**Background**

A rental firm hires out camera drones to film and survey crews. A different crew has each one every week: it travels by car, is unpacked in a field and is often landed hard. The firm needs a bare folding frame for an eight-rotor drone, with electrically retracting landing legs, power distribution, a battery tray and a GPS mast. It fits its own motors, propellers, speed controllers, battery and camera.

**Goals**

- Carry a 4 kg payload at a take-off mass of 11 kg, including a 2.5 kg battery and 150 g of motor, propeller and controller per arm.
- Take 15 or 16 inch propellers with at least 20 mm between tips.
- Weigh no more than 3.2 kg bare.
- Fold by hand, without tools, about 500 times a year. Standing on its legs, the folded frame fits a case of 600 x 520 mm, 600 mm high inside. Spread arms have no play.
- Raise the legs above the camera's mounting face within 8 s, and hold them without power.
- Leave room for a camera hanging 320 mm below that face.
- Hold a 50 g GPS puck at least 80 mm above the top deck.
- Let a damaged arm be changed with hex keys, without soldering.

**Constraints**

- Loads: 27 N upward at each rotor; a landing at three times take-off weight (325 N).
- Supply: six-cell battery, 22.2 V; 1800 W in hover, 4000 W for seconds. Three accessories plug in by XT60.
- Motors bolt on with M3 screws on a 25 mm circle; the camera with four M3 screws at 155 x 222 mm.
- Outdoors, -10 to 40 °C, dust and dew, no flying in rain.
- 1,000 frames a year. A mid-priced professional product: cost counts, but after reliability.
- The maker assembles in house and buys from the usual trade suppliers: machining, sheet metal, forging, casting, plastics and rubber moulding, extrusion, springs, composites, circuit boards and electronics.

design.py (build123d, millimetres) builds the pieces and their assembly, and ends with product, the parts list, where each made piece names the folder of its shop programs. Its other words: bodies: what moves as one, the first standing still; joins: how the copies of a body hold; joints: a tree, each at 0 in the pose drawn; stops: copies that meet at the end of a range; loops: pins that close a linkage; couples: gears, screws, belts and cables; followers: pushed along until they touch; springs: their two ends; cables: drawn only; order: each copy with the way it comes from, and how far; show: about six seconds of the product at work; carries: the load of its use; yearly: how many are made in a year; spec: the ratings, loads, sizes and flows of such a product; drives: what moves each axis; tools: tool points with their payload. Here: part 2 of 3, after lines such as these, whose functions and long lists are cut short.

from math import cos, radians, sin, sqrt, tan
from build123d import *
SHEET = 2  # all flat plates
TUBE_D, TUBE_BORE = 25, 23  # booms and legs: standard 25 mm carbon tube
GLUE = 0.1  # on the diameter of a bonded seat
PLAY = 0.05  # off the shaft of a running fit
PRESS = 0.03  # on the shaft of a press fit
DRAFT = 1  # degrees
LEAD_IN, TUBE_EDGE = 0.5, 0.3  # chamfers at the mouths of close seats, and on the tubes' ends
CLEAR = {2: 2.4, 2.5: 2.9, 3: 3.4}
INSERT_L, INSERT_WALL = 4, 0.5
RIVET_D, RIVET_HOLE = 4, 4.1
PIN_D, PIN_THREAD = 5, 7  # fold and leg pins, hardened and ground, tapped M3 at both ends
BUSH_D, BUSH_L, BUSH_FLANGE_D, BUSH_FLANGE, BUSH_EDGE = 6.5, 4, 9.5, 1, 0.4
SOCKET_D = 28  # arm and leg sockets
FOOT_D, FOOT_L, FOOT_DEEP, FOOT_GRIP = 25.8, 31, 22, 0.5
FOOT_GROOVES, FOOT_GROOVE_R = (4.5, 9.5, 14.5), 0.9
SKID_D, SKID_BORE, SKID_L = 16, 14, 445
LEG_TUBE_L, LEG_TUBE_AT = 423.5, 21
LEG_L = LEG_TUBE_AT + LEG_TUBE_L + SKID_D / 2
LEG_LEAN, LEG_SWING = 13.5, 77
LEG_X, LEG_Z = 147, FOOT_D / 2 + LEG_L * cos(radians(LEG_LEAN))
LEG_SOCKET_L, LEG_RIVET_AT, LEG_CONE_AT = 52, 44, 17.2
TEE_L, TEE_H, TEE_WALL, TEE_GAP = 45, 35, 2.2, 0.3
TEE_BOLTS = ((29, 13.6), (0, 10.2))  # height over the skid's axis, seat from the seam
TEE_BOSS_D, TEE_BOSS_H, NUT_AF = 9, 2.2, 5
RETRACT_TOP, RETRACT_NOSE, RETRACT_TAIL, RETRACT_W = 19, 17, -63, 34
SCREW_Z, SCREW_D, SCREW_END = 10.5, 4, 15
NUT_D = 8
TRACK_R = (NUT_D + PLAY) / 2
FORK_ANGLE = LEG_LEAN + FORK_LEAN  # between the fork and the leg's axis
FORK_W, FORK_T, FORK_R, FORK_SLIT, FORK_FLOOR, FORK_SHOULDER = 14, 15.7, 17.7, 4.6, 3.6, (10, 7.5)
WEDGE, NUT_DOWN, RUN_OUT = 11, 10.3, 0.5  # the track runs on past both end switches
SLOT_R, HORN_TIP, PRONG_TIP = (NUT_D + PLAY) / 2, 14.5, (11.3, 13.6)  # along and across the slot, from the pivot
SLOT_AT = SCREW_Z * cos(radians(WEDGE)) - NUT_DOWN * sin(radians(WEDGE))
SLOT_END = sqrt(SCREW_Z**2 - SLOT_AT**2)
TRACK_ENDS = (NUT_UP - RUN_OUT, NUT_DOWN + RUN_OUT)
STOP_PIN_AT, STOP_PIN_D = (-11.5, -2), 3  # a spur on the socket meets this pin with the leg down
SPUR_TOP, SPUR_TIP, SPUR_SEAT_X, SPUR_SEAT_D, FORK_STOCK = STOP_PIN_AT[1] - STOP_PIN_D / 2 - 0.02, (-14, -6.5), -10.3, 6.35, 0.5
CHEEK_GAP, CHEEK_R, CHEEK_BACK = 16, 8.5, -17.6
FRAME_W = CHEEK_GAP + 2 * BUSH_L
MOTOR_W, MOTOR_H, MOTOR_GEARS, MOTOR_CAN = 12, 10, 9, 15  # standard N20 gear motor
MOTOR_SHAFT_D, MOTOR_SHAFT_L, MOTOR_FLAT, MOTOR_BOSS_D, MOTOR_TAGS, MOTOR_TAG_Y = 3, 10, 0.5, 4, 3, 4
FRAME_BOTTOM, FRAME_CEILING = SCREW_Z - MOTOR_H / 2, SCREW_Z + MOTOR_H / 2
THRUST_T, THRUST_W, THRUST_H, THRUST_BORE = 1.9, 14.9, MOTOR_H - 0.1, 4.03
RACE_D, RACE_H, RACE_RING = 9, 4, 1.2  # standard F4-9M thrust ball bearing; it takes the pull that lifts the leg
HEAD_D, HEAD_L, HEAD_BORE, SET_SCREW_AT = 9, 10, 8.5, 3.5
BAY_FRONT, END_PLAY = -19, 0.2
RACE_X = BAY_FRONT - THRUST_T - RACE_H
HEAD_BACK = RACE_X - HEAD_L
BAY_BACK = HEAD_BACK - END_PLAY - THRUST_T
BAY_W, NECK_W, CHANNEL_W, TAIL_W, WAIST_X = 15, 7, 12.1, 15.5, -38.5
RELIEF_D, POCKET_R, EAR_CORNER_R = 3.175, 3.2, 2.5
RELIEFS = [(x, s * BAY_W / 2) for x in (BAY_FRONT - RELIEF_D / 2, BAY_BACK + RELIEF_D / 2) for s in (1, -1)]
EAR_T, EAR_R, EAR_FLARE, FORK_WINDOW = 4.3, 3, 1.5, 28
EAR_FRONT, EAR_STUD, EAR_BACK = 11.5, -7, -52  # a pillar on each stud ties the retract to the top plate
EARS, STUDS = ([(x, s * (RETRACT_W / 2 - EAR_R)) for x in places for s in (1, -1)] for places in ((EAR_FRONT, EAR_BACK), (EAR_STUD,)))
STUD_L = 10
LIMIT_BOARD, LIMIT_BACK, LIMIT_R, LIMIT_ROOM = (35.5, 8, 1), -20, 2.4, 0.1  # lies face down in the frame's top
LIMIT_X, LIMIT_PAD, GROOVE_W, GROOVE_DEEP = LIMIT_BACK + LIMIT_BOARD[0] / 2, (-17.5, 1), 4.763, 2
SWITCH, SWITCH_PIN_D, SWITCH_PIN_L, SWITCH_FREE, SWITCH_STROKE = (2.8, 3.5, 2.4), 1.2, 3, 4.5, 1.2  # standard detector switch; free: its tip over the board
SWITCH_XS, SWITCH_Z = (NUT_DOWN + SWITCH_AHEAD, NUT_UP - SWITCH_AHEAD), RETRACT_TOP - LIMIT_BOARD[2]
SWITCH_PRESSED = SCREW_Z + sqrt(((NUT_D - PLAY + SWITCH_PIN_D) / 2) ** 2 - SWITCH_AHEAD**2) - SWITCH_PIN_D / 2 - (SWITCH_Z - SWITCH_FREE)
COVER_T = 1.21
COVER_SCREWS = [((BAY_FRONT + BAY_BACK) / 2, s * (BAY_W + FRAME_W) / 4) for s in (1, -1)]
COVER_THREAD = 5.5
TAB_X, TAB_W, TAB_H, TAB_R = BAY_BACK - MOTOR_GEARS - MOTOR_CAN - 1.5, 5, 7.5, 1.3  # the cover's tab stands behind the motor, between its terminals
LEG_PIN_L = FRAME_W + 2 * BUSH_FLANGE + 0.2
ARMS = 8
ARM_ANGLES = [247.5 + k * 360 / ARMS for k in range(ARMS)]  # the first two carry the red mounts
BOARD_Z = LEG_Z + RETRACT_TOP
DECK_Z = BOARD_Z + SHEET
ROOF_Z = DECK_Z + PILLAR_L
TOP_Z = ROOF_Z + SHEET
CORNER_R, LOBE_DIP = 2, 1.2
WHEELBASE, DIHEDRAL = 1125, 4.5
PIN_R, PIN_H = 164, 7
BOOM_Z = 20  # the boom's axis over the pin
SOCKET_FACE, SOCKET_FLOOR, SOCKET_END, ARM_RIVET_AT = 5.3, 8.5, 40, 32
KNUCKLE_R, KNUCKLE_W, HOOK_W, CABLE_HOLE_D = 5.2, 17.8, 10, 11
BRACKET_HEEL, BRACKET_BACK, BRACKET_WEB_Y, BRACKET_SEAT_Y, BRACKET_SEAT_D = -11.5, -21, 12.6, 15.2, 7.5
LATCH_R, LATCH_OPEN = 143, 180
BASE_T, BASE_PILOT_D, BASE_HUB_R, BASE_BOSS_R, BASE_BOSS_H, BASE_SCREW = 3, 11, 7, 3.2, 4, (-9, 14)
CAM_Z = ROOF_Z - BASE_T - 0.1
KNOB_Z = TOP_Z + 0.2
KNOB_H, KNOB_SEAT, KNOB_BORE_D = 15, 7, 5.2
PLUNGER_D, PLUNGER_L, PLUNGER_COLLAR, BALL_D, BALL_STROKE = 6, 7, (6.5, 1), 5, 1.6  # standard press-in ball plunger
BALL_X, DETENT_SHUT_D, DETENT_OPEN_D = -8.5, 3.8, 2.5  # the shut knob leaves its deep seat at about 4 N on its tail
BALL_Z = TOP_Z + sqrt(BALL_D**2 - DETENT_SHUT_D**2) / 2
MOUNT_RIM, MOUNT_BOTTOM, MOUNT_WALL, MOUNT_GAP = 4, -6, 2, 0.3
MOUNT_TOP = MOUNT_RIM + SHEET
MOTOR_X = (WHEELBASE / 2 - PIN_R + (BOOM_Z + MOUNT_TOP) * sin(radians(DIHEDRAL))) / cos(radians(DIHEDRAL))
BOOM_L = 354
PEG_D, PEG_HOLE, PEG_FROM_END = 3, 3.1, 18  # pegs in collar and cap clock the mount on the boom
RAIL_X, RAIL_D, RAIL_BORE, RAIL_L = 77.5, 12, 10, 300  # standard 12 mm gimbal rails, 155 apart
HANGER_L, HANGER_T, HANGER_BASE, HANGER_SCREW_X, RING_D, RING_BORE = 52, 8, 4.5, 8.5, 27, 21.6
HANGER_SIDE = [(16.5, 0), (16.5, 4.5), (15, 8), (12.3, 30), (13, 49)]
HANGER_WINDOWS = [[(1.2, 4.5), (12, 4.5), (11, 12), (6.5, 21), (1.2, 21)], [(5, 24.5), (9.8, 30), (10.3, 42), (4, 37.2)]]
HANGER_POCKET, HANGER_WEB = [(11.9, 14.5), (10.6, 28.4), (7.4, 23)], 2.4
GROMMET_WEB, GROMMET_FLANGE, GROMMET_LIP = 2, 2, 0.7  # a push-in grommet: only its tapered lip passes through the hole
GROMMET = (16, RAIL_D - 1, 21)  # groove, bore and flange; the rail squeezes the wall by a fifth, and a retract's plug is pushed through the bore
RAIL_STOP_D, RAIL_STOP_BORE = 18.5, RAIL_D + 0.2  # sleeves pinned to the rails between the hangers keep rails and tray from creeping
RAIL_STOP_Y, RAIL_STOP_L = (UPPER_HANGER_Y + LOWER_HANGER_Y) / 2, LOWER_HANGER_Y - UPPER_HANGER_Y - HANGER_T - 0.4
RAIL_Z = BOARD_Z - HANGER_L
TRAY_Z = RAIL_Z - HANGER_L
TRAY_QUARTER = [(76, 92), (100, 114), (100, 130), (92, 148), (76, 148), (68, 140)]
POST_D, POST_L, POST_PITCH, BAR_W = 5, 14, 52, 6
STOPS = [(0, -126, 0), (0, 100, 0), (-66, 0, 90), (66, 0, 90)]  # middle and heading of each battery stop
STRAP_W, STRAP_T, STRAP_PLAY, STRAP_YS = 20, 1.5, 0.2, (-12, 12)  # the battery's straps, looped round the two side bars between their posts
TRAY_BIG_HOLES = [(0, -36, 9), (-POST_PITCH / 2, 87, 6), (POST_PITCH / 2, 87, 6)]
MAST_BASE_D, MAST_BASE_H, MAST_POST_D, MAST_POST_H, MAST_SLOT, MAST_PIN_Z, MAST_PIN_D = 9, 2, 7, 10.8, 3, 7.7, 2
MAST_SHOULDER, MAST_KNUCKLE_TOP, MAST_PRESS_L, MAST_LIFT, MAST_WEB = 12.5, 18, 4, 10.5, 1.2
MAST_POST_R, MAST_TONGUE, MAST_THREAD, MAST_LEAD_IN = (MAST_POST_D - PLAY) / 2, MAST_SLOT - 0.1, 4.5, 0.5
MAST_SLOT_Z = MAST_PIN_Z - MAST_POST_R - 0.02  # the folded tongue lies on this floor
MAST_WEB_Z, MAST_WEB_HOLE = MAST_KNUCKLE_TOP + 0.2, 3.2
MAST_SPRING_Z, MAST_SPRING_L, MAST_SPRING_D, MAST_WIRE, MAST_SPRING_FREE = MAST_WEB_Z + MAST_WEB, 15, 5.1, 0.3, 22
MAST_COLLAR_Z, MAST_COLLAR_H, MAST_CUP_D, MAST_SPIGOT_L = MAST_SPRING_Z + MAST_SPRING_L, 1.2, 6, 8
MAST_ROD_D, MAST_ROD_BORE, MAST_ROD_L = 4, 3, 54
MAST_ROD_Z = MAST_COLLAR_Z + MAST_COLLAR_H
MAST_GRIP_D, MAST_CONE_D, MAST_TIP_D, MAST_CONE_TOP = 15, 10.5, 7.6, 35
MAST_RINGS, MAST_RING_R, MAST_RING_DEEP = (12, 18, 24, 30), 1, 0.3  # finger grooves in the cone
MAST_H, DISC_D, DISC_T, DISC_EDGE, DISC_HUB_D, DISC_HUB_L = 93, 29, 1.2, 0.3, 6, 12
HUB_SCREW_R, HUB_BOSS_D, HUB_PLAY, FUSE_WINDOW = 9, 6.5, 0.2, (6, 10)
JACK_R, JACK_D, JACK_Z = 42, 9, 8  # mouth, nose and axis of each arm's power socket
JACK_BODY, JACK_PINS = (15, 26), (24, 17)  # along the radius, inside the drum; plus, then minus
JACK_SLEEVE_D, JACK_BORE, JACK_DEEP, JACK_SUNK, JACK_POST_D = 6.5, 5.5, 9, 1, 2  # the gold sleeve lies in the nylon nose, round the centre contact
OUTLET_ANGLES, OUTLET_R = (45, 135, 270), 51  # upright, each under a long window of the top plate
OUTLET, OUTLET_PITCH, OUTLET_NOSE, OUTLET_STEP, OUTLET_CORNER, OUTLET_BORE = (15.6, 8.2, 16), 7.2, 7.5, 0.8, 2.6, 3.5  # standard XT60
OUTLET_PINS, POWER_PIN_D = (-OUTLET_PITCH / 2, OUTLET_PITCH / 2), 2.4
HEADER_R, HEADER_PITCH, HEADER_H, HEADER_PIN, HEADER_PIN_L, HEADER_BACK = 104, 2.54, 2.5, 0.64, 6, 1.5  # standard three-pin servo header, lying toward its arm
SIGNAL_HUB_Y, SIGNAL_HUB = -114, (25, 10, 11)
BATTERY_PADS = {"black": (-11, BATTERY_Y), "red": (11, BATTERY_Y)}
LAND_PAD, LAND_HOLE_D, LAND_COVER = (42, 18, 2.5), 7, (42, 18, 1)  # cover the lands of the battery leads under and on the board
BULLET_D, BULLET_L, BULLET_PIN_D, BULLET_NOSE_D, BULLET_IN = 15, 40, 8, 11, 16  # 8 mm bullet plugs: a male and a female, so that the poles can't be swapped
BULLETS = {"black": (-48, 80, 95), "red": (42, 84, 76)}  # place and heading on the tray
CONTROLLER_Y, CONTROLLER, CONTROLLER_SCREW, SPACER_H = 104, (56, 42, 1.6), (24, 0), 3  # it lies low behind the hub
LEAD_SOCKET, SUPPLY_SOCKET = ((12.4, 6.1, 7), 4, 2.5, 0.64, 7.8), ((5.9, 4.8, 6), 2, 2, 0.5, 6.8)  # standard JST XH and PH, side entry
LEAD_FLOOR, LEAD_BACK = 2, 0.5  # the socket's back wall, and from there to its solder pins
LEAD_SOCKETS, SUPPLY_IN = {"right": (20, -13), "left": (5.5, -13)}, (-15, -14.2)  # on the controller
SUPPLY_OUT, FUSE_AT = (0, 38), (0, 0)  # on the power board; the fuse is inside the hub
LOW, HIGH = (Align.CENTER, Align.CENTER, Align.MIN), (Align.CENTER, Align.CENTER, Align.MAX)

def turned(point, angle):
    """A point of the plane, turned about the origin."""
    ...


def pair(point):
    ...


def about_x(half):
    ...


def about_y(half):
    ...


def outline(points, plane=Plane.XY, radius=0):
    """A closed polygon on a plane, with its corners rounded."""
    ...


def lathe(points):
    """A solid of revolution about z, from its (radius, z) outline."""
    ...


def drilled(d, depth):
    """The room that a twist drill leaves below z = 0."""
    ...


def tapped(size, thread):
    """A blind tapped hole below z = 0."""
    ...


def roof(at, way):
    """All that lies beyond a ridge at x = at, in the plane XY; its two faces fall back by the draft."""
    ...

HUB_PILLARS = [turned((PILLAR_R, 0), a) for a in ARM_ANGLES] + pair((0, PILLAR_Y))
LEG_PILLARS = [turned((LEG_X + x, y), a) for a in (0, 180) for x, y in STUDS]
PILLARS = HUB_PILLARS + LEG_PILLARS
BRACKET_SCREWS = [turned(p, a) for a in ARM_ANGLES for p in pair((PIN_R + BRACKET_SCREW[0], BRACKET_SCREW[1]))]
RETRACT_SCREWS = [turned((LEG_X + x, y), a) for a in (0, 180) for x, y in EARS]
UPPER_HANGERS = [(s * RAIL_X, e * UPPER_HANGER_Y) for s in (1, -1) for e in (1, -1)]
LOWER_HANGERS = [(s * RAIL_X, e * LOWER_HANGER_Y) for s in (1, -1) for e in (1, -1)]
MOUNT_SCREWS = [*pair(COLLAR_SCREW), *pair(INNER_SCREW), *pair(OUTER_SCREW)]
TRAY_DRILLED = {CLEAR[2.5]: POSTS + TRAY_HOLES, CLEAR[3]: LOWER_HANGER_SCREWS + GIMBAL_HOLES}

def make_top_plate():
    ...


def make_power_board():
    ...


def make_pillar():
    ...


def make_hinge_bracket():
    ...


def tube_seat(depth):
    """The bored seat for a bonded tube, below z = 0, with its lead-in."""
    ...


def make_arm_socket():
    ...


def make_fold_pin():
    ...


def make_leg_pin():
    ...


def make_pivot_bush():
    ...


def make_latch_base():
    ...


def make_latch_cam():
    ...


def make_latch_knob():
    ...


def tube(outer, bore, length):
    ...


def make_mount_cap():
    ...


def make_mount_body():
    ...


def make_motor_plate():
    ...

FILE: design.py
# ================================================================ Retract and leg
def cheek_side():
    """The retract frame from the side, above its rounded underside."""
    with BuildSketch(Plane.XZ) as side:
        with BuildLine():
            heel, toe = (0, -CHEEK_R), turned((CHEEK_R, 0), -40)
            Polyline(toe, (RETRACT_NOSE, FRAME_BOTTOM - 1), (RETRACT_NOSE, RETRACT_TOP), (RETRACT_TAIL, RETRACT_TOP), (RETRACT_TAIL, FRAME_BOTTOM),
                     (BAY_FRONT - 1, FRAME_BOTTOM), (-14.5, -1), (-14.5, -6.5), (-8, -6.5), (-6, -CHEEK_R), heel)
            RadiusArc(heel, toe, -CHEEK_R)
        make_face()
        fillet([v for v in side.vertices() if abs(v.X - BAY_FRONT + 1) < 0.01 or (v.X, v.Y) in ((-14.5, -1), (-8, -6.5))], 3.3)
    return side.sketch


def frame_plan():
    return about_x([(RETRACT_TAIL, TAIL_W / 2), (WAIST_X - 4, TAIL_W / 2), (WAIST_X, FRAME_W / 2), (RETRACT_NOSE, FRAME_W / 2)])


def frame_outline(plane=Plane.XY):
    with BuildSketch(plane) as plan:
        add(outline(frame_plan()))
        fillet([v for v in plan.vertices() if abs(v.X - WAIST_X + 4) < 0.01], POCKET_R)
    return plan.sketch


def frame_flange(plane=Plane.XY):
    """The frame's plan with its ears: a short pair at the tail, and a long pair over the pivot."""
    body, edge, root = frame_plan(), RETRACT_W / 2, EAR_R + EAR_FLARE
    short = [(EAR_BACK - root, TAIL_W / 2), (EAR_BACK - EAR_R, edge), (EAR_BACK + EAR_R, edge), (EAR_BACK + root, TAIL_W / 2)]
    long = [(EAR_STUD - root, FRAME_W / 2), (EAR_STUD - EAR_R, edge), (EAR_FRONT + EAR_R, edge)]
    with BuildSketch(plane) as flange:
        add(outline(about_x([body[0], *short, *body[1:3], *long, body[3]])))
        fillet([v for v in flange.vertices() if abs(v.Y) > RETRACT_W / 2 - 0.01], EAR_CORNER_R)
        on_walls = [v for v in flange.vertices() if min(abs(abs(v.Y) - w / 2) for w in (TAIL_W, FRAME_W)) < 0.01]
        fillet([v for v in on_walls if RETRACT_TAIL + 1 < v.X < RETRACT_NOSE - 1 and abs(v.X - WAIST_X) > 0.01], POCKET_R)
    return flange.sketch


def limit_outline(room=0.0, plane=Plane.XY):
    with BuildSketch(plane) as edge:
        with Locations((LIMIT_X, 0)):
            RectangleRounded(LIMIT_BOARD[0] + 2 * room, LIMIT_BOARD[1] + 2 * room, LIMIT_R + room)
    return edge.sketch


def make_limit_board():
    with BuildPart() as board:
        extrude(limit_outline(), LIMIT_BOARD[2])
    return board.part


def make_retract_frame():
    below = Plane.XY.offset(FRAME_CEILING)
    with BuildPart() as frame:
        extrude(frame_outline(Plane.XY.offset(RETRACT_TOP)), -RETRACT_TOP - CHEEK_R)
        extrude(cheek_side(), FRAME_W, both=True, mode=Mode.INTERSECT)
        extrude(frame_flange(Plane.XY.offset(RETRACT_TOP)), -EAR_T)
        extrude(outline(about_x([(CHEEK_BACK, CHEEK_GAP / 2), (RETRACT_NOSE + 5, CHEEK_GAP / 2)]), below, POCKET_R), -30, mode=Mode.SUBTRACT)
        extrude(outline(about_x([(-FORK_WINDOW / 2, CHEEK_GAP / 2), (FORK_WINDOW / 2, CHEEK_GAP / 2)]), below, POCKET_R), 5, mode=Mode.SUBTRACT)
        for back, front, width in ((BAY_FRONT, CHEEK_BACK, NECK_W), (BAY_BACK, BAY_FRONT, BAY_W), (RETRACT_TAIL, BAY_BACK, CHANNEL_W)):
            extrude(outline(about_x([(back, width / 2), (front, width / 2)]), below), -30, mode=Mode.SUBTRACT)
        with Locations(*[(x, y, FRAME_CEILING) for x, y in RELIEFS]):
            Cylinder(RELIEF_D / 2, 30, align=HIGH, mode=Mode.SUBTRACT)
        extrude(outline(about_x([(RETRACT_TAIL, CHANNEL_W / 2 + LEAD_IN), (RETRACT_TAIL + 3 * LEAD_IN, CHANNEL_W / 2)]), below), -30, mode=Mode.SUBTRACT)
        with BuildSketch(Plane.XZ):
            Circle(BUSH_D / 2)
            with Locations(STOP_PIN_AT):
                Circle(STOP_PIN_D / 2 - 0.01)
            with Locations((sum(TRACK_ENDS) / 2, SCREW_Z)):
                SlotCenterToCenter(TRACK_ENDS[1] - TRACK_ENDS[0], 2 * TRACK_R)
        extrude(amount=FRAME_W / 2, both=True, mode=Mode.SUBTRACT)
        extrude(limit_outline(LIMIT_ROOM, Plane.XY.offset(RETRACT_TOP)), -LIMIT_BOARD[2], mode=Mode.SUBTRACT)
        extrude(outline(about_x([(RETRACT_TAIL, GROOVE_W / 2), (0, GROOVE_W / 2)]), Plane.XY.offset(RETRACT_TOP)), -GROOVE_DEEP, mode=Mode.SUBTRACT)
        with Locations(*EARS, *STUDS):
            Hole(1.5)
        with Locations(*[Location((x, y, FRAME_BOTTOM), (180, 0, 0)) for x, y in COVER_SCREWS]):
            add(tapped(2.5, COVER_THREAD), mode=Mode.SUBTRACT)
    return frame.part


def cover_edge(tongue_end):
    """The cover in the flat, with the tongue that is bent up to its tab."""
    heel = TAB_X + TAB_R + 2
    half = [(tongue_end, TAB_W / 2), (heel, TAB_W / 2), (heel, TAIL_W / 2), (WAIST_X - 4, TAIL_W / 2), (WAIST_X, FRAME_W / 2 + 0.5), (BAY_FRONT - 2.6, FRAME_W / 2 + 0.5)]
    with BuildSketch() as edge:
        add(outline(about_x(half)))
        fillet([v for v in edge.vertices() if v.X > tongue_end + 0.01], 1)
    return edge.sketch


def make_retract_cover():
    with BuildPart() as cover:
        extrude(cover_edge(TAB_X + TAB_R), COVER_T)
        with BuildSketch(Plane.XZ):
            with Locations((TAB_X + TAB_R, COVER_T + TAB_R)):
                Circle(TAB_R + COVER_T)
                Circle(TAB_R, mode=Mode.SUBTRACT)
                Rectangle(TAB_H, TAB_H, align=Align.MAX, mode=Mode.INTERSECT)
            with Locations((TAB_X, TAB_H)):
                Rectangle(COVER_T, TAB_H - COVER_T - TAB_R, align=Align.MAX)
        extrude(amount=TAB_W / 2, both=True)
        with Locations(*COVER_SCREWS):
            Hole(CLEAR[2.5] / 2)
    return cover.part


def make_thrust_plate():
    with BuildPart() as plate:
        Box(THRUST_W, THRUST_H, THRUST_T, align=LOW)
        chamfer(plate.edges().filter_by(Axis.Z), LEAD_IN)
        Hole(THRUST_BORE / 2)
    return plate.part


SCREW_L = SCREW_END - HEAD_BACK
SCREW_JOURNAL = RACE_H + THRUST_T + 2


def make_lead_screw():
    journal = (SCREW_D - PLAY) / 2
    with BuildPart() as screw:
        revolve(outline([(0, 0), (HEAD_D / 2, 0), (HEAD_D / 2, HEAD_L), (journal, HEAD_L), (journal, HEAD_L + SCREW_JOURNAL), (SCREW_D / 2, HEAD_L + SCREW_JOURNAL),
                         (SCREW_D / 2, SCREW_L - 0.5), (SCREW_D / 2 - 0.5, SCREW_L), (0, SCREW_L)], Plane.XZ), Axis.Z)
        with Locations(Rot(180, 0, 0)):
            add(drilled(MOTOR_SHAFT_D, HEAD_BORE), mode=Mode.SUBTRACT)
        with Locations(Location((0, 0, SET_SCREW_AT), (-90, 0, 0))):
            Cylinder(1.25, HEAD_D, align=LOW, mode=Mode.SUBTRACT)
    return screw.part


def make_barrel_nut():
    with BuildPart() as nut:
        Cylinder((NUT_D - PLAY) / 2, FRAME_W)
        chamfer(nut.edges().filter_by(GeomType.CIRCLE), 0.5)
        with Locations(Rot(0, 90, 0)):
            Hole(SCREW_D / 2)
    return nut.part


def on_fork(across, along):
    """A point of the fork, in the leg socket's side view: the leg points to -z, and the fork leans outward by FORK_ANGLE."""
    return turned((across, along), -FORK_ANGLE)


def on_frame(x, z):
    """A point of the retract frame, in the same view, with the leg down."""
    return turned((x, z), -LEG_LEAN)


def on_slot(along, across):
    """A point of the fork, measured along and across its slot."""
    return on_frame(*turned((along, across), WEDGE))


def fork_outline():
    """Neck, horn, prong and spur from the side."""
    half, neck, spur, back = FORK_W / 2, -LEG_CONE_AT - 2, SPUR_TOP + FORK_STOCK, FORK_R - SCREW_Z
    root, heel, crook, nape = on_frame(-half, spur), (-half, -half), on_fork(half, 2), on_frame(-half, 1.5)
    horn = [on_fork(*FORK_SHOULDER), on_slot(HORN_TIP, SLOT_AT - SLOT_R + 2 * FORK_STOCK)]
    prong = [on_slot(SLOT_END + x, SLOT_AT + y) for a in (70, 110, 150) for x, y in [turned((back, 0), a)]]
    with BuildSketch(Plane.XZ) as side:
        with BuildLine():
            Polyline(prong[-1], nape, root, on_frame(SPUR_TIP[0], spur), on_frame(*SPUR_TIP), heel, (-half, neck), (half + 0.5, neck), crook, *horn,
                     on_slot(PRONG_TIP[0], SLOT_AT), on_slot(*PRONG_TIP), prong[0])
            ThreePointArc(*prong)
        make_face()
        for corner in (root, heel, crook, nape):
            fillet(side.vertices().sort_by_distance(corner)[0], 2)
    return side.sketch


def fork_mouth(stock=0.0):
    """The slot for the barrel nut, between horn and prong."""
    r = SLOT_R - stock
    with BuildSketch(Plane.XZ) as mouth:
        with BuildLine():
            upper, lower = (on_slot(SLOT_END, SLOT_AT + s * r) for s in (1, -1))
            ThreePointArc(upper, on_slot(SLOT_END - r, SLOT_AT), lower)
            Polyline(lower, on_slot(HORN_TIP + 2, SLOT_AT - r), on_slot(HORN_TIP + 2, SLOT_AT + r), upper)
        make_face()
    return mouth.sketch


def neck_pocket(side):
    with BuildPart() as pocket:
        extrude(outline(about_y([(3.2, -7), (4.6, -14.5)]), Plane.XZ.offset(-side * 1.5), 1.5), FORK_T / 2, dir=(0, side, 0), taper=-3)
    return pocket.part


def leg_socket_blank():
    """The leg socket before it is cored and machined."""
    r = SOCKET_D / 2
    with BuildPart() as blank:
        revolve(outline([(0, -LEG_CONE_AT + 0.8), (7.5, -LEG_CONE_AT), (r + 0.7, -LEG_TUBE_AT + 1.2), (r + 0.7, -LEG_TUBE_AT - 1),
                         (r, -LEG_TUBE_AT - 2), (r, -LEG_SOCKET_L), (0, -LEG_SOCKET_L)], Plane.XZ), Axis.Z)
        extrude(fork_outline(), FORK_T / 2, both=True, taper=DRAFT)
        for side in (1, -1):
            add(neck_pocket(side), mode=Mode.SUBTRACT)
    return blank.part


def make_leg_socket():
    fork = Plane.XZ.rotated((0, FORK_ANGLE, 0))
    with BuildPart() as socket:
        add(leg_socket_blank())
        extrude(fork_mouth(), FORK_T, both=True, mode=Mode.SUBTRACT)
        with BuildSketch(Plane.XZ):
            Circle(PIN_D / 2)
            seat = SPUR_TOP + SPUR_SEAT_D / 2
            SlotCenterPoint(on_frame(SPUR_TIP[0], seat), on_frame(SPUR_SEAT_X, seat), SPUR_SEAT_D)
        extrude(amount=FORK_T, both=True, mode=Mode.SUBTRACT)
        extrude(outline(about_y([(FORK_SHOULDER[0] + 1, FORK_FLOOR), (FORK_SHOULDER[0] + 1, FORK_R + 1)]), fork), FORK_SLIT / 2, both=True, mode=Mode.SUBTRACT)
        with Locations(Location((0, 0, -LEG_SOCKET_L), (180, 0, 0))):
            add(tube_seat(LEG_SOCKET_L - LEG_TUBE_AT), mode=Mode.SUBTRACT)
        with Locations(Location((0, 0, -LEG_RIVET_AT), (0, 90, 0))):
            Hole(RIVET_HOLE / 2)
    return socket.part


def tee_seats():
    """The room for the leg tube and the skid."""
    with BuildPart() as seats:
        revolve(outline([(0, 0), (4.5, 0), (TUBE_D / 2, SKID_D / 2), (TUBE_D / 2, TEE_H + 1), (0, TEE_H + 1)], Plane.XZ), Axis.Z)
        Cylinder(SKID_D / 2, TEE_L + 2, rotation=(90, 0, 0))
    return seats.part


def make_tee_half():
    r, skid = TUBE_D / 2 + TEE_WALL, SKID_D / 2 + TEE_WALL
    with BuildPart() as tee:
        revolve(outline([(0, -1), (7, -1), (r, 7), (r, TEE_H - 4), (r + 1, TEE_H - 3), (r + 1, TEE_H), (0, TEE_H)], Plane.XZ), Axis.Z)
        Cylinder(skid, TEE_L, rotation=(90, 0, 0))
        extrude(outline(roof(TEE_H - 0.01, 1), Plane.ZX), 30, both=True, mode=Mode.SUBTRACT)
        for way in (1, -1):
            extrude(outline(roof(way * (TEE_L / 2 - 0.01), way), Plane.YX), 12, both=True, mode=Mode.SUBTRACT)
        for z, seat in TEE_BOLTS:
            with BuildSketch(Plane.YZ):
                with Locations((0, z)):
                    Circle(TEE_BOSS_D / 2 + 0.4)
            extrude(amount=seat + TEE_BOSS_H, taper=2 * DRAFT)
            with BuildSketch(Plane.YZ.offset(seat)):  # traps the nut on one side, sinks the head on the other
                with Locations((0, z)):
                    RegularPolygon(NUT_AF / 2 + 0.08, 6, major_radius=False)
            extrude(amount=5, taper=-DRAFT, mode=Mode.SUBTRACT)
            with Locations(Location((0, 0, z), (0, 90, 0))):
                Hole(CLEAR[2.5] / 2)
        add(tee_seats(), mode=Mode.SUBTRACT)
        split(bisect_by=Plane.YZ.offset(TEE_GAP / 2))
    return tee.part


def foot_core():
    r = (SKID_D - FOOT_GRIP) / 2
    return lathe([(0, 0), (r + 0.8, 0), (r, 0.8), (r, FOOT_DEEP), (5, FOOT_DEEP), (4.5, FOOT_L - 4), (0, FOOT_L - 4)])


def make_foot():
    r = FOOT_D / 2
    with BuildPart() as foot:
        revolve(outline([(0, 0), (r - 2.4, 0), (r - 1.2, 1.5), (r, 17), (r, FOOT_L - 6), (r - 1.2, FOOT_L - 2.5), (r - 4.4, FOOT_L), (0, FOOT_L)], Plane.XZ), Axis.Z)
        for z in FOOT_GROOVES:
            with Locations((0, 0, z)):
                Torus(r - 1.2 + 1.2 * z / 17, FOOT_GROOVE_R, mode=Mode.SUBTRACT)
        add(foot_core(), mode=Mode.SUBTRACT)
    return foot.part


# ================================================================ Tray
def make_hanger():
    ring = Location((0, 0, HANGER_L), (90, 0, 0))
    with BuildPart() as hanger:
        with BuildSketch(Plane.XZ):
            add(outline(about_y(HANGER_SIDE)))
            with Locations((0, HANGER_L)):
                Circle(RING_D / 2)
        extrude(amount=HANGER_T / 2, both=True, taper=DRAFT)
        Box(2 * HANGER_SIDE[0][0] - 0.4, HANGER_T, 1, align=LOW)
        low, high = HANGER_WINDOWS
        for points in (low, [(-x, z) for x, z in low], about_y(high)):
            extrude(outline(points, Plane.XZ, 1.2), HANGER_T / 2, both=True, taper=-DRAFT, mode=Mode.SUBTRACT)
        for points in (HANGER_POCKET, [(-x, z) for x, z in HANGER_POCKET]):
            for side in (1, -1):
                extrude(outline(points, Plane.XZ.offset(-side * HANGER_WEB / 2), 0.6), HANGER_T / 2, dir=(0, side, 0), taper=-DRAFT, mode=Mode.SUBTRACT)
        with Locations(ring, ring * Rot(180, 0, 0)):
            with Locations((0, 0, GROMMET_WEB / 2)):
                Cone(RING_BORE / 2, RING_BORE / 2 + 0.1, HANGER_T / 2, align=LOW, mode=Mode.SUBTRACT)
        with Locations(ring):
            Hole(GROMMET[0] / 2)
        with Locations((HANGER_SCREW_X, 0, 0), (-HANGER_SCREW_X, 0, 0)):
            Cylinder(1.5 + INSERT_WALL, HANGER_BASE + 0.5, align=LOW, mode=Mode.SUBTRACT)
    return hanger.part


def make_rail_stop():
    with BuildPart() as stop:
        Cylinder(RAIL_STOP_D / 2, RAIL_STOP_L)
        Hole(RAIL_STOP_BORE / 2)
        chamfer(stop.edges().filter_by(GeomType.CIRCLE), LEAD_IN)
        for turn, d in ((90, CLEAR[2.5]), (-90, 2.5)):  # the screw passes one wall and the rail, and is tapped into the other wall
            with Locations(Rot(0, turn, 0)):
                Cylinder(d / 2, RAIL_STOP_D, align=LOW, mode=Mode.SUBTRACT)
    return stop.part


def make_battery_tray():
    half = [(x, -y) for x, y in reversed(TRAY_QUARTER)] + TRAY_QUARTER
    with BuildPart() as tray:
        extrude(outline(about_y(half), radius=2 * CORNER_R), SHEET)
        for x, y, d in TRAY_BIG_HOLES:
            with Locations((x, y)):
                Hole(d / 2)
        for d, places in TRAY_DRILLED.items():
            with Locations(*places):
                Hole(d / 2)
    return tray.part


def make_battery_post():
    with BuildPart() as post:
        Cylinder(POST_D / 2, POST_L, align=LOW)
        chamfer(post.edges().filter_by(GeomType.CIRCLE), 0.2)
        Hole(1.25)
    return post.part


def make_stop_bar():
    with BuildPart() as bar:
        with BuildSketch():
            SlotCenterToCenter(POST_PITCH, BAR_W)
        extrude(amount=SHEET)
        with GridLocations(POST_PITCH, 0, 2, 1):
            Hole(CLEAR[2.5] / 2)
    return bar.part


def make_battery_strap():
    """A strap closed over the empty tray, with an eye round each side bar; its origin is level with the bars' tops."""
    x, eye = STOPS[-1][0], BAR_W + 2 * STRAP_PLAY
    with BuildPart() as strap:
        with BuildSketch(Plane.XZ):
            with Locations((0, STRAP_T)):
                Rectangle(2 * x + eye + 2 * STRAP_T, 2 * STRAP_T)  # there and back
            with Locations((x, 0), (-x, 0)):
                Rectangle(eye + 2 * STRAP_T, SHEET + STRAP_PLAY + STRAP_T, align=(Align.CENTER, Align.MAX))
                Rectangle(eye, SHEET + STRAP_PLAY, align=(Align.CENTER, Align.MAX), mode=Mode.SUBTRACT)
        extrude(amount=STRAP_W / 2, both=True)
    return strap.part


# ================================================================ GPS mast
def make_mast_foot():
    with BuildPart() as foot:
        Cylinder(MAST_BASE_D / 2, MAST_BASE_H, align=LOW)
        Cylinder(MAST_POST_R, MAST_POST_H, align=LOW)
        chamfer(foot.edges().sort_by(Axis.Z)[-1], MAST_LEAD_IN)
        with Locations(Rot(180, 0, 0)):
            add(tapped(3, MAST_THREAD), mode=Mode.SUBTRACT)
        with Locations((0, 0, MAST_SLOT_Z)):
            Box(MAST_SLOT, MAST_BASE_D, MAST_POST_H, align=LOW, mode=Mode.SUBTRACT)
        with Locations(Location((0, 0, MAST_PIN_Z), (0, 90, 0))):
            Hole(MAST_PIN_D / 2 - 0.01)
    return foot.part


def make_mast_knuckle():
    with BuildPart() as knuckle:
        with Locations((0, 0, MAST_PIN_Z)):
            Sphere(MAST_POST_R)
            Cylinder(MAST_POST_R, MAST_KNUCKLE_TOP - MAST_PIN_Z, align=LOW)
        chamfer(knuckle.edges().sort_by(Axis.Z)[-1], MAST_LEAD_IN)
        with Locations(*[(s * (MAST_TONGUE + MAST_POST_D) / 2, 0, MAST_SHOULDER) for s in (1, -1)]):
            Box(MAST_POST_D, 2 * MAST_POST_D, MAST_SHOULDER, align=HIGH, mode=Mode.SUBTRACT)
        with Locations(Location((0, 0, MAST_PIN_Z), (0, 90, 0))):
            Hole(MAST_PIN_D / 2 + 0.015)
        with Locations((0, 0, MAST_KNUCKLE_TOP)):
            add(drilled(MAST_ROD_BORE, MAST_PRESS_L + 0.6), mode=Mode.SUBTRACT)
    return knuckle.part


def stem_profile():
    start, stop, top = MAST_KNUCKLE_TOP - MAST_PRESS_L, MAST_SPRING_Z + MAST_LIFT, MAST_ROD_Z + MAST_SPIGOT_L
    tight, slim, collar = (MAST_ROD_BORE + PRESS) / 2, (MAST_ROD_BORE - GLUE) / 2, (MAST_CUP_D - 0.2) / 2
    return [(tight - 0.3, start), (tight, start + 0.3), (tight, stop), (MAST_ROD_D / 2, stop), (MAST_ROD_D / 2, MAST_COLLAR_Z), (collar, MAST_COLLAR_Z),
            (collar, MAST_ROD_Z), (slim, MAST_ROD_Z), (slim, top - 0.3), (slim - 0.3, top)]


def make_mast_stem():
    profile = stem_profile()
    with BuildPart() as stem:
        revolve(outline([(0, profile[0][1]), *profile, (0, profile[-1][1])], Plane.XZ), Axis.Z)
    return stem.part


def sleeve_profile():
    z = MAST_BASE_H
    return [(MAST_GRIP_D / 2 - 1.5, z), (MAST_GRIP_D / 2, z + 1.5), (MAST_GRIP_D / 2, z + 3), (MAST_CONE_D / 2, z + 5), (MAST_TIP_D / 2, MAST_CONE_TOP)]


def cone_radius(z):
    (r0, z0), (r1, z1) = sleeve_profile()[-2:]
    return r0 + (r1 - r0) * (z - z0) / (z1 - z0)


def make_mast_sleeve():
    with BuildPart() as sleeve:
        revolve(outline([(0, MAST_BASE_H), *sleeve_profile(), (0, MAST_CONE_TOP)], Plane.XZ), Axis.Z)
        for z in MAST_RINGS:
            with Locations((0, 0, z)):
                Torus(cone_radius(z) - MAST_RING_DEEP + MAST_RING_R, MAST_RING_R, mode=Mode.SUBTRACT)
        Cylinder(MAST_POST_D / 2, MAST_WEB_Z, align=LOW, mode=Mode.SUBTRACT)
        with Locations((0, 0, MAST_SPRING_Z)):
            Cylinder(MAST_CUP_D / 2, MAST_CONE_TOP, align=LOW, mode=Mode.SUBTRACT)
        Hole(MAST_WEB_HOLE / 2)
    return sleeve.part


def make_mast_spring():
    return tube(MAST_SPRING_D, MAST_SPRING_D - 2 * MAST_WIRE, MAST_SPRING_L)


def disc_profile():
    hub, rim = DISC_HUB_D / 2, DISC_D / 2
    return [(hub - DISC_EDGE, -DISC_HUB_L), (hub, DISC_EDGE - DISC_HUB_L), (hub, -DISC_T - 3.5), (hub + 2.5, -DISC_T),
            (rim - DISC_EDGE, -DISC_T), (rim, DISC_EDGE - DISC_T), (rim, -DISC_EDGE), (rim - DISC_EDGE, 0)]


DISC_DEEP = MAST_ROD_Z + MAST_ROD_L - MAST_H + DISC_HUB_L


def make_mast_disc():
    with BuildPart() as disc:
        revolve(outline([(0, -DISC_HUB_L), *disc_profile(), (0, 0)], Plane.XZ), Axis.Z)
        with Locations(Location((0, 0, -DISC_HUB_L), (180, 0, 0))):
            add(drilled(MAST_ROD_D + GLUE, DISC_DEEP), mode=Mode.SUBTRACT)
    return disc.part


# ================================================================ Bought parts
def carbon_tube(outer, bore, length, holes):
    """A roll-wrapped tube with chamfered ends, and cross holes along x, as (z, diameter)."""
    with BuildPart() as part:
        add(tube(outer, bore, length))
        chamfer(part.edges().filter_by(GeomType.CIRCLE).group_by(SortBy.RADIUS)[-1], TUBE_EDGE)
        for z, d in holes:
            with Locations(Location((0, 0, z), (0, 90, 0))):
                Hole(d / 2)
    return part.part


def hex_socket(across, depth, top):
    with BuildPart() as socket:
        with BuildSketch(Plane.XY.offset(top)):
            RegularPolygon(across / 2, 6, major_radius=False)
        extrude(amount=-depth)
    return socket.part


def make_cap_screw(size, length):
    head, key = {2.5: (4.5, 2), 3: (5.5, 2.5)}[size]
    with BuildPart() as screw:
        Cylinder(head / 2, size, align=LOW)
        chamfer(screw.edges().sort_by(Axis.Z)[-1], size / 12)
        Cylinder(size / 2, length, align=HIGH)
        add(hex_socket(key, 0.55 * size, size), mode=Mode.SUBTRACT)
    return screw.part


def make_button_screw(size, length):
    head, high, key = {2.5: (4.7, 1.4, 1.5), 3: (5.7, 1.65, 2)}[size]
    with BuildPart() as screw:
        with BuildSketch(Plane.XZ):
            with BuildLine():
                Polyline((0.25 * head, high), (0, high), (0, -length), (size / 2, -length), (size / 2, 0), (head / 2, 0), (head / 2, 0.15 * high))
                RadiusArc((head / 2, 0.15 * high), (0.25 * head, high), -0.6 * head)
            make_face()
        revolve(axis=Axis.Z)
        add(hex_socket(key, 0.6 * high, high), mode=Mode.SUBTRACT)
    return screw.part


def make_set_screw(size, length):
    with BuildPart() as screw:
        Cylinder(size / 2, length, align=HIGH)
        chamfer(screw.edges().sort_by(Axis.Z)[0], 0.12 * size)
        add(hex_socket({2.5: 1.3, 3: 1.5}[size], 0.4 * length, 0), mode=Mode.SUBTRACT)
    return screw.part


def make_lock_nut():
    with BuildPart() as nut:
        with BuildSketch():
            RegularPolygon(NUT_AF / 2, 6, major_radius=False)
        extrude(amount=2)
        Cylinder(2.3, 2.75, align=LOW)
        Hole(1.25)
    return nut.part


def make_insert(size):
    with BuildPart() as insert:
        Cylinder(size / 2 + INSERT_WALL, INSERT_L, align=HIGH)
        Hole(size / 2)
    return insert.part

def make_rivet():
    """A blind rivet as set through socket and tube."""
    r, grip = RIVET_D / 2, (SOCKET_D - TUBE_BORE) / 2
    return lathe([(1.2, 1.7), (3, 1.3), (4.2, 0.6), (4.2, 0), (r, 0), (r, -grip - 0.2), (2.9, -grip - 0.5), (2.9, -grip - 1.5), (r, -grip - 3), (0, -grip - 3), (0, 0.5), (1.2, 0.5)])


def make_ball():
    with BuildPart() as ball:
        Sphere(BALL_D / 2)
    return ball.part


def make_plunger():
    with BuildPart() as plunger:
        Cylinder(PLUNGER_D / 2, PLUNGER_L, align=LOW)
        chamfer(plunger.edges().sort_by(Axis.Z)[-1], 0.3)
        Cylinder(PLUNGER_COLLAR[0] / 2, PLUNGER_COLLAR[1], align=LOW)
        Cylinder(BALL_D / 2 + 0.02, PLUNGER_L - 0.5, align=LOW, mode=Mode.SUBTRACT)
    return plunger.part


def make_dowel(d, length):
    with BuildPart() as pin:
        Cylinder(d / 2, length, align=LOW)
        chamfer(pin.edges().filter_by(GeomType.CIRCLE), d / 10)
    return pin.part


def make_race_ring():
    return tube(RACE_D, SCREW_D + 0.2, RACE_RING)


def make_race():
    """The turning half of the thrust bearing: shaft washer, balls and cage."""
    ball = RACE_H - 2 * RACE_RING
    with BuildPart() as race:
        Cylinder(RACE_D / 2 - 0.1, RACE_RING, align=LOW)
        with Locations((0, 0, RACE_RING)):
            Cylinder((RACE_D + SCREW_D) / 4 + ball / 2, ball, align=LOW)
        Hole(SCREW_D / 2)
    return race.part


def make_switch():
    with BuildPart() as switch:
        Box(*SWITCH, align=LOW)
        with Locations((0, 0, SWITCH_FREE - SWITCH_STROKE - SWITCH_PIN_L)):
            Cylinder(SWITCH_PIN_D / 2 + 0.02, SWITCH[2], align=LOW, mode=Mode.SUBTRACT)
    return switch.part


def make_switch_pin():
    with BuildPart() as pin:
        with Locations((0, 0, -SWITCH_PIN_D / 2)):
            Sphere(SWITCH_PIN_D / 2)
            Cylinder(SWITCH_PIN_D / 2, SWITCH_PIN_L - SWITCH_PIN_D / 2, align=HIGH)
    return pin.part


def make_grommet(groove, bore, flange):
    lip, under = groove / 2 + GROMMET_LIP, -GROMMET_WEB - GROMMET_FLANGE
    with BuildPart() as grommet:
        Cylinder(flange / 2, GROMMET_FLANGE, align=LOW)
        fillet(grommet.edges().filter_by(GeomType.CIRCLE), 0.4 * GROMMET_FLANGE)
        Cylinder(groove / 2, GROMMET_WEB, align=HIGH)
        add(lathe([(0, -GROMMET_WEB), (lip, -GROMMET_WEB), (lip, -GROMMET_WEB - 0.4), (groove / 2 - GROMMET_LIP, under), (0, under)]))
        Hole(bore / 2)
        fillet(grommet.edges().filter_by(GeomType.CIRCLE).filter_by(lambda e: abs(e.radius - bore / 2) < 0.01), 0.2 * GROMMET_FLANGE)
    return grommet.part


def make_gear_motor():
    end = -MOTOR_GEARS - MOTOR_CAN
    with BuildPart() as motor:
        Box(MOTOR_W, MOTOR_H, 1.5, align=HIGH)
        with Locations((0, 0, 1 - MOTOR_GEARS)):
            Box(MOTOR_W, MOTOR_H, 1, align=HIGH)
        with Locations(*[(s * (MOTOR_W / 2 - 1.1), s * (1.1 - MOTOR_H / 2), -0.5) for s in (1, -1)]):
            Cylinder(1, MOTOR_GEARS - 1, align=HIGH)
        with Locations((-1.8, -1.8, 0.8 - MOTOR_GEARS)):
            Cylinder(2.9, 3.2, align=LOW)
        Cylinder(MOTOR_BOSS_D / 2, 0.8, align=LOW)
        Cylinder(MOTOR_SHAFT_D / 2 + 0.03, 4, mode=Mode.SUBTRACT)
        with BuildSketch(Plane.XY.offset(-MOTOR_GEARS)):
            Circle(MOTOR_W / 2)
            Rectangle(MOTOR_W + 1, MOTOR_H, mode=Mode.INTERSECT)
        extrude(amount=-MOTOR_CAN)
        with Locations((0, 0, end)):
            Cylinder(2.5, 1, align=HIGH)
        with Locations((-MOTOR_TAG_Y, 0, end), (MOTOR_TAG_Y, 0, end)):
            Box(0.4, 1.8, MOTOR_TAGS, align=HIGH)  # terminals
    return motor.part


def make_motor_shaft():
    with BuildPart() as shaft:
        with Locations((0, 0, -4.5)):
            Cylinder(MOTOR_SHAFT_D / 2, MOTOR_SHAFT_L + 4.5, align=LOW)
            Cylinder(3.6, 2.8, align=LOW)  # last gear
        with Locations((0, MOTOR_SHAFT_D - MOTOR_FLAT, 1)):
            Box(MOTOR_SHAFT_D, MOTOR_SHAFT_D, MOTOR_SHAFT_L, align=LOW, mode=Mode.SUBTRACT)
    return shaft.part


def solder_pins(places):
    with BuildPart() as pins:
        with Locations(*[(x, 0) for x in places]):
            Cylinder(POWER_PIN_D / 2 - 0.1, SHEET + 1, align=HIGH)
    return pins.part


def make_power_socket():
    """Its origin is the middle of the hub."""
    inner, outer = JACK_BODY
    with BuildPart() as socket:
        extrude(outline(about_x([(inner, JACK_D / 2), (outer, JACK_D / 2)])), JACK_Z + JACK_D / 2 - 2 * HUB_PLAY)
        chamfer(socket.edges().filter_by(Axis.X).group_by(Axis.Z)[-1], 1.5)
        with Locations(Location((JACK_R, 0, JACK_Z), (0, 90, 0))):
            Cylinder(JACK_D / 2, JACK_R - outer, align=HIGH)
            chamfer(socket.faces().sort_by(Axis.X)[-1].edges(), 0.4)
            Cylinder(JACK_SLEEVE_D / 2, JACK_DEEP, align=HIGH, mode=Mode.SUBTRACT)
        with Locations(Location((JACK_R - JACK_DEEP, 0, JACK_Z), (0, 90, 0))):
            Cylinder(JACK_POST_D / 2, JACK_DEEP - 2 * JACK_SUNK, align=LOW)
        add(solder_pins(JACK_PINS))
    return socket.part


def xt60_section(inset):
    long, wide, corner = OUTLET[0] / 2 - inset, OUTLET[1] / 2 - inset, OUTLET_CORNER - inset / 2
    return outline(about_x([(-long, wide), (long - corner, wide), (long, wide - corner)]))


def make_outlet():
    """The female half, as on every live side: its contacts lie deep in the nose. Minus is at the bevelled end."""
    with BuildPart() as outlet:
        extrude(xt60_section(0), OUTLET[2] - OUTLET_NOSE)
        extrude(xt60_section(OUTLET_STEP), OUTLET[2])
        with Locations(*[(x, 0, OUTLET[2]) for x in OUTLET_PINS]):
            Cylinder(OUTLET_BORE / 2, OUTLET_NOSE, align=HIGH, mode=Mode.SUBTRACT)
        add(solder_pins(OUTLET_PINS))
    return outlet.part


def make_header():
    tail, top = -HEADER_PIN / 2, (HEADER_H + HEADER_PIN) / 2
    tip = HEADER_BACK + HEADER_H + HEADER_PIN_L
    pin = [(tail, 0), (-tail, 0), (-tail, top - HEADER_PIN), (tip, top - HEADER_PIN), (tip, top), (tail, top)]
    with BuildPart() as header:
        with Locations((HEADER_BACK + HEADER_H / 2, 0, 0)):
            Box(HEADER_H, 3 * HEADER_PITCH, HEADER_H, align=LOW)
        for row in (-1, 0, 1):
            extrude(outline(pin, Plane.XZ.offset(row * HEADER_PITCH)), HEADER_PIN / 2, both=True)
    return header.part


def make_signal_hub():
    with BuildPart() as hub:
        Box(*SIGNAL_HUB, align=LOW)
        with Locations((0, 0, HEADER_H)):
            Box(ARMS * HEADER_PITCH + 1, 3 * HEADER_PITCH + 0.4, SIGNAL_HUB[2], align=LOW, mode=Mode.SUBTRACT)
        with GridLocations(HEADER_PITCH, HEADER_PITCH, ARMS, 3):
            Box(HEADER_PIN, HEADER_PIN, HEADER_H + HEADER_PIN_L, align=LOW)
    return hub.part


def make_lead_socket(size, poles, pitch, pin, _):
    with BuildPart() as socket:
        Box(*size, align=LOW)
        with Locations((0, 0, LEAD_FLOOR)):
            Box(size[0] - 1.6, size[1] - 1.6, size[2], align=LOW, mode=Mode.SUBTRACT)
        with GridLocations(pitch, 0, poles, 1):
            Box(pin, pin, size[2] - 1, align=LOW)
    return socket.part


def make_lead_plug(size, poles, pitch, pin, height):
    with BuildPart() as plug:
        Box(size[0] - 1.58, size[1] - 1.58, height, align=LOW)
        with Locations((0, 0, height)):
            Box(size[0], size[1] - 0.6, 1, align=HIGH)
        with GridLocations(pitch, 0, poles, 1):
            Box(pin, pin, size[2] - LEAD_FLOOR, align=LOW, mode=Mode.SUBTRACT)
    return plug.part


def make_block(size):
    with BuildPart() as block:
        Box(*size, align=LOW)
        chamfer(block.edges().filter_by(Axis.Z), 0.8)
    return block.part


def make_land_pad():
    with BuildPart() as pad:
        add(make_block(LAND_PAD))
        with Locations(*[(x, 0) for x, _ in BATTERY_PADS.values()]):
            Hole(LAND_HOLE_D / 2)
    return pad.part


def make_bullet_plug(male):
    r, pin, nose, floor = BULLET_D / 2, BULLET_PIN_D / 2, BULLET_NOSE_D / 2, BULLET_L - BULLET_IN
    shrouded_pin = [(BULLET_L, r), (BULLET_L, nose), (floor, nose), (floor, pin), (BULLET_L - 2, pin), (BULLET_L - 2, 0)]
    socket = [(floor + 2, r), (floor + 2, nose - 0.1), (BULLET_L, nose - 0.1), (BULLET_L, pin), (floor, pin), (floor, 0)]
    with BuildPart() as plug:
        revolve(outline([(0, 0), (0, r - 2), (6, r), *(shrouded_pin if male else socket)]), Axis.X)
    return plug.part


# ================================================================ Places
FLIP = Rot(180, 0, 0)
HUB = [Rot(0, 0, a) for a in ARM_ANGLES]
BRACKET = [h * Pos(PIN_R, 0, DECK_Z) for h in HUB]
ARM = [b * Pos(0, 0, PIN_H) * Rot(0, -DIHEDRAL, 0) for b in BRACKET]
MOUNT = [a * Pos(MOTOR_X, 0, BOOM_Z) for a in ARM]
LATCH = [h * Pos(LATCH_R, 0, 0) for h in HUB]
RETRACT = [Rot(0, 0, a) * Pos(LEG_X, 0, LEG_Z) for a in (0, 180)]
LEG = [r * Rot(0, -LEG_LEAN, 0) for r in RETRACT]
TEE = [leg * Pos(0, 0, -LEG_L) for leg in LEG]
BOOM_RIVETS = [a * Pos(ARM_RIVET_AT, 0, BOOM_Z) * Rot(t, 0, 0) * Pos(0, 0, SOCKET_D / 2) for a in ARM for t in (0, 180)]
LEG_RIVETS = [leg * Pos(0, 0, -LEG_RIVET_AT) * Rot(0, t, 0) * Pos(0, 0, SOCKET_D / 2) for leg in LEG for t in (90, -90)]
SIDES = (Rot(-90, 0, 0), Rot(90, 0, 0))  # z to +y and to -y
ALONG_X = Rot(0, 90, 0)
DRIVE = [r * Pos(0, 0, SCREW_Z) * ALONG_X * Rot(0, 0, -90) for r in RETRACT]  # z outward along the lead screw, y down
FEET = [t * SIDES[(k + end) % 2] * Pos(0, 0, SKID_L / 2 - FOOT_DEEP) for end in (1, 0) for k, t in enumerate(TEE)]  # front pair first
HANGERS = [Pos(x, y, BOARD_Z) * FLIP for x, y in UPPER_HANGERS] + [Pos(x, y, TRAY_Z) for x, y in LOWER_HANGERS]
OUTLETS = [Rot(0, 0, a) * Pos(OUTLET_R, 0, DECK_Z) for a in OUTLET_ANGLES]
BULLET = {name: Pos(x, y, TRAY_Z + BULLET_D / 2) * Rot(0, 0, a) for name, (x, y, a) in BULLETS.items()}
MAST = Pos(0, 0, TOP_Z)
CONTROLLER_Z = DECK_Z + SPACER_H
ON_CONTROLLER = Pos(0, CONTROLLER_Y, CONTROLLER_Z + CONTROLLER[2])
LYING = [Pos(0, -LEAD_BACK, kind[0][1] / 2) * SIDES[1] for kind in (LEAD_SOCKET, SUPPLY_SOCKET)]  # z out of the socket's mouth
LEADS = {name: ON_CONTROLLER * Pos(*place) * LYING[0] for name, place in LEAD_SOCKETS.items()}
SUPPLIES = [Pos(*SUPPLY_OUT, DECK_Z) * Rot(0, 0, 180) * LYING[1], ON_CONTROLLER * Pos(*SUPPLY_IN) * LYING[1]]
SWITCHES = [r * Pos(x, 0, SWITCH_Z) * FLIP for r in RETRACT for x in SWITCH_XS]  # down, then up
SWITCHES_IN = [SWITCH_PRESSED, 0] * len(RETRACT)
RAIL_STOPS = [Rot(0, 0, a) * Pos(RAIL_X, e * RAIL_STOP_Y, RAIL_Z) for a in (0, 180) for e in (1, -1)]  # x outward


def on(points, z):
    return [Pos(x, y, z) for x, y in points]


if __name__ == "__main__":
    bracket, arm_socket, fold_pin, leg_pin, bush = make_hinge_bracket(), make_arm_socket(), make_fold_pin(), make_leg_pin(), make_pivot_bush()
    latch_base, latch_cam, latch_knob, plunger, ball = make_latch_base(), make_latch_cam(), make_latch_knob(), make_plunger(), make_ball()
    race_ring, race, stop_pin, limit_board, switch, switch_pin = make_race_ring(), make_race(), make_dowel(STOP_PIN_D, FRAME_W), make_limit_board(), make_switch(), make_switch_pin()
    mount_body, mount_cap, motor_plate = make_mount_body(), make_mount_cap(), make_motor_plate()
    retract_frame, retract_cover, thrust_plate, lead_screw = make_retract_frame(), make_retract_cover(), make_thrust_plate(), make_lead_screw()
    barrel_nut, leg_socket, tee_half, foot = make_barrel_nut(), make_leg_socket(), make_tee_half(), make_foot()
    pillar, hanger, grommet, post, stop_bar, strap = make_pillar(), make_hanger(), make_grommet(*GROMMET), make_battery_post(), make_stop_bar(), make_battery_strap()
    boom = carbon_tube(TUBE_D, TUBE_BORE, BOOM_L, [(ARM_RIVET_AT - SOCKET_FLOOR, RIVET_HOLE), (BOOM_L - PEG_FROM_END, PEG_HOLE)])
    leg_tube = carbon_tube(TUBE_D, TUBE_BORE, LEG_TUBE_L, [(LEG_L - SKID_D / 2 - LEG_RIVET_AT, RIVET_HOLE), (TEE_BOLTS[0][0] - SKID_D / 2, CLEAR[2.5])])
    skid = carbon_tube(SKID_D, SKID_BORE, SKID_L, [(SKID_L / 2, CLEAR[2.5])])
    rail, rail_stop = carbon_tube(RAIL_D, RAIL_BORE, RAIL_L, [(RAIL_L / 2 + e * RAIL_STOP_Y, CLEAR[2.5]) for e in (1, -1)]), make_rail_stop()
    m25x6, m3x6 = make_button_screw(2.5, 6), make_button_screw(3, 6)
    cap8, cap12, cap20, cap25, cap35 = (make_cap_screw(2.5, length) for length in (8, 12, 20, 25, 35))
    insert25, insert3, rivet, lock_nut, set_screw, stud = make_insert(2.5), make_insert(3), make_rivet(), make_lock_nut(), make_set_screw(2.5, 3), make_set_screw(3, STUD_L)
    gear_motor, motor_shaft, power_socket = make_gear_motor(), make_motor_shaft(), make_power_socket()
    outlet, header, contact, spacer = make_outlet(), make_header(), tube(JACK_SLEEVE_D, JACK_BORE, JACK_DEEP - JACK_SUNK), tube(5, 2.7, SPACER_H)
    lead_socket, lead_plug, supply_socket, supply_plug = (make(*kind) for kind in (LEAD_SOCKET, SUPPLY_SOCKET) for make in (make_lead_socket, make_lead_plug))

    assembly = Compound(children=[
        Pos(0, 0, BOARD_Z) * make_power_board(),  # Power board-1
        Pos(0, 0, ROOF_Z) * make_top_plate(),  # Top plate-1
        *[p * pillar for p in on(PILLARS, DECK_Z)],  # Pillar
        *[p * FLIP * m3x6 for p in on(HUB_PILLARS, BOARD_Z)],  # Lower pillar screw
        *[p * m3x6 for p in on(PILLARS, TOP_Z)],  # Upper pillar screw
        *[b * bracket for b in BRACKET],  # Hinge bracket
        *[p * FLIP * m25x6 for p in on(BRACKET_SCREWS, BOARD_Z)],  # Lower bracket screw
        *[p * m25x6 for p in on(BRACKET_SCREWS, TOP_Z)],  # Upper bracket screw
        *[a * SIDES[0] * fold_pin for a in ARM],  # Fold pin
        *[a * s * Pos(0, 0, BRACKET_SEAT_Y) * m3x6 for a in ARM for s in SIDES],  # Fold pin screw
        *[a * arm_socket for a in ARM],  # Arm socket
        *[a * s * Pos(0, 0, KNUCKLE_W / 2) * bush for a in ARM for s in SIDES],  # Fold bush
        *[a * Pos(SOCKET_FLOOR, 0, BOOM_Z) * ALONG_X * boom for a in ARM],  # Boom
        *[p * rivet for p in BOOM_RIVETS],  # Boom rivet
        *[m * mount_body for m in MOUNT[:2]],  # Red mount body
        *[m * mount_body for m in MOUNT[2:]],  # Black mount body
        *[m * mount_cap for m in MOUNT[:2]],  # Red mount cap
        *[m * mount_cap for m in MOUNT[2:]],  # Black mount cap
        *[m * Pos(0, 0, MOUNT_RIM) * motor_plate for m in MOUNT],  # Motor plate
        *[m * p * FLIP * insert25 for m in MOUNT for p in on(MOUNT_SCREWS, MOUNT_BOTTOM)],  # Mount insert
        *[m * p * cap12 for m in MOUNT for p in on(MOUNT_SCREWS, MOUNT_TOP)],  # Mount screw
        *[p * Pos(0, 0, ROOF_Z) * latch_base for p in LATCH],  # Latch base
        *[latch * p * m25x6 for latch in LATCH for p in on(pair(BASE_SCREW), TOP_Z)],  # Latch base screw
        *[p * Pos(0, 0, CAM_Z) * latch_cam for p in LATCH],  # Latch cam
        *[p * Pos(0, 0, KNOB_Z) * latch_knob for p in LATCH],  # Latch knob
        *[p * Pos(0, 0, KNOB_Z + KNOB_SEAT) * cap8 for p in LATCH],  # Knob screw
        *[p * Pos(BALL_X, 0, BALL_Z) * ball for p in LATCH],  # Detent ball
        *[p * Pos(BALL_X, 0, KNOB_Z) * plunger for p in LATCH],  # Detent plunger
        *[r * retract_frame for r in RETRACT],  # Retract frame
        *[p * m3x6 for p in on(RETRACT_SCREWS, DECK_Z)],  # Retract screw
        *[p * stud for p in on(LEG_PILLARS, BOARD_Z - EAR_T + STUD_L)],  # Retract stud
        *[r * Pos(STOP_PIN_AT[0], -FRAME_W / 2, STOP_PIN_AT[1]) * SIDES[0] * stop_pin for r in RETRACT],  # Stop pin
        *[r * Pos(0, 0, RETRACT_TOP) * FLIP * limit_board for r in RETRACT],  # Limit board
        *[p * switch for p in SWITCHES],  # Limit switch
        *[p * Pos(0, 0, SWITCH_FREE - pressed) * switch_pin for p, pressed in zip(SWITCHES, SWITCHES_IN)],  # Limit switch plunger
        *[r * s * Pos(0, 0, FRAME_W / 2) * bush for r in RETRACT for s in SIDES],  # Leg bush
        *[d * Pos(0, 0, x) * thrust_plate for d in DRIVE for x in (BAY_FRONT - THRUST_T, BAY_BACK)],  # Thrust plate
        *[d * Pos(0, 0, RACE_X + RACE_H - RACE_RING) * race_ring for d in DRIVE],  # Thrust bearing ring
        *[d * Pos(0, 0, RACE_X) * race for d in DRIVE],  # Thrust bearing
        *[d * Pos(0, 0, BAY_BACK) * gear_motor for d in DRIVE],  # Retract motor
        *[d * Pos(0, 0, BAY_BACK) * motor_shaft for d in DRIVE],  # Retract motor shaft
        *[d * Pos(0, 0, HEAD_BACK) * lead_screw for d in DRIVE],  # Lead screw
        *[d * Pos(0, MOTOR_SHAFT_D / 2 - MOTOR_FLAT + 3, HEAD_BACK + SET_SCREW_AT) * SIDES[0] * set_screw for d in DRIVE],  # Set screw
        *[r * Pos(NUT_DOWN, 0, SCREW_Z) * SIDES[0] * barrel_nut for r in RETRACT],  # Barrel nut
        *[r * Pos(0, 0, FRAME_BOTTOM - COVER_T) * retract_cover for r in RETRACT],  # Retract cover
        *[r * p * FLIP * m25x6 for r in RETRACT for p in on(COVER_SCREWS, FRAME_BOTTOM - COVER_T)],  # Cover screw
        *[leg * leg_socket for leg in LEG],  # Leg socket
        *[leg * SIDES[0] * leg_pin for leg in LEG],  # Leg pin
        *[leg * s * Pos(0, 0, LEG_PIN_L / 2) * m3x6 for leg in LEG for s in SIDES],  # Leg pin screw
        *[t * Pos(0, 0, SKID_D / 2) * leg_tube for t in TEE],  # Leg tube
        *[p * rivet for p in LEG_RIVETS],  # Leg rivet
        *[t * Rot(0, 0, a) * tee_half for t in TEE for a in (0, 180)],  # Tee half
        *[t * Pos(TEE_BOLTS[0][1], 0, TEE_BOLTS[0][0]) * ALONG_X * cap35 for t in TEE],  # Tee leg bolt
        *[t * Pos(TEE_BOLTS[1][1], 0, TEE_BOLTS[1][0]) * ALONG_X * cap25 for t in TEE],  # Tee skid bolt
        *[t * Pos(-seat, 0, z) * Rot(0, -90, 0) * Rot(0, 0, 90) * lock_nut for t in TEE for z, seat in TEE_BOLTS],  # Tee nut
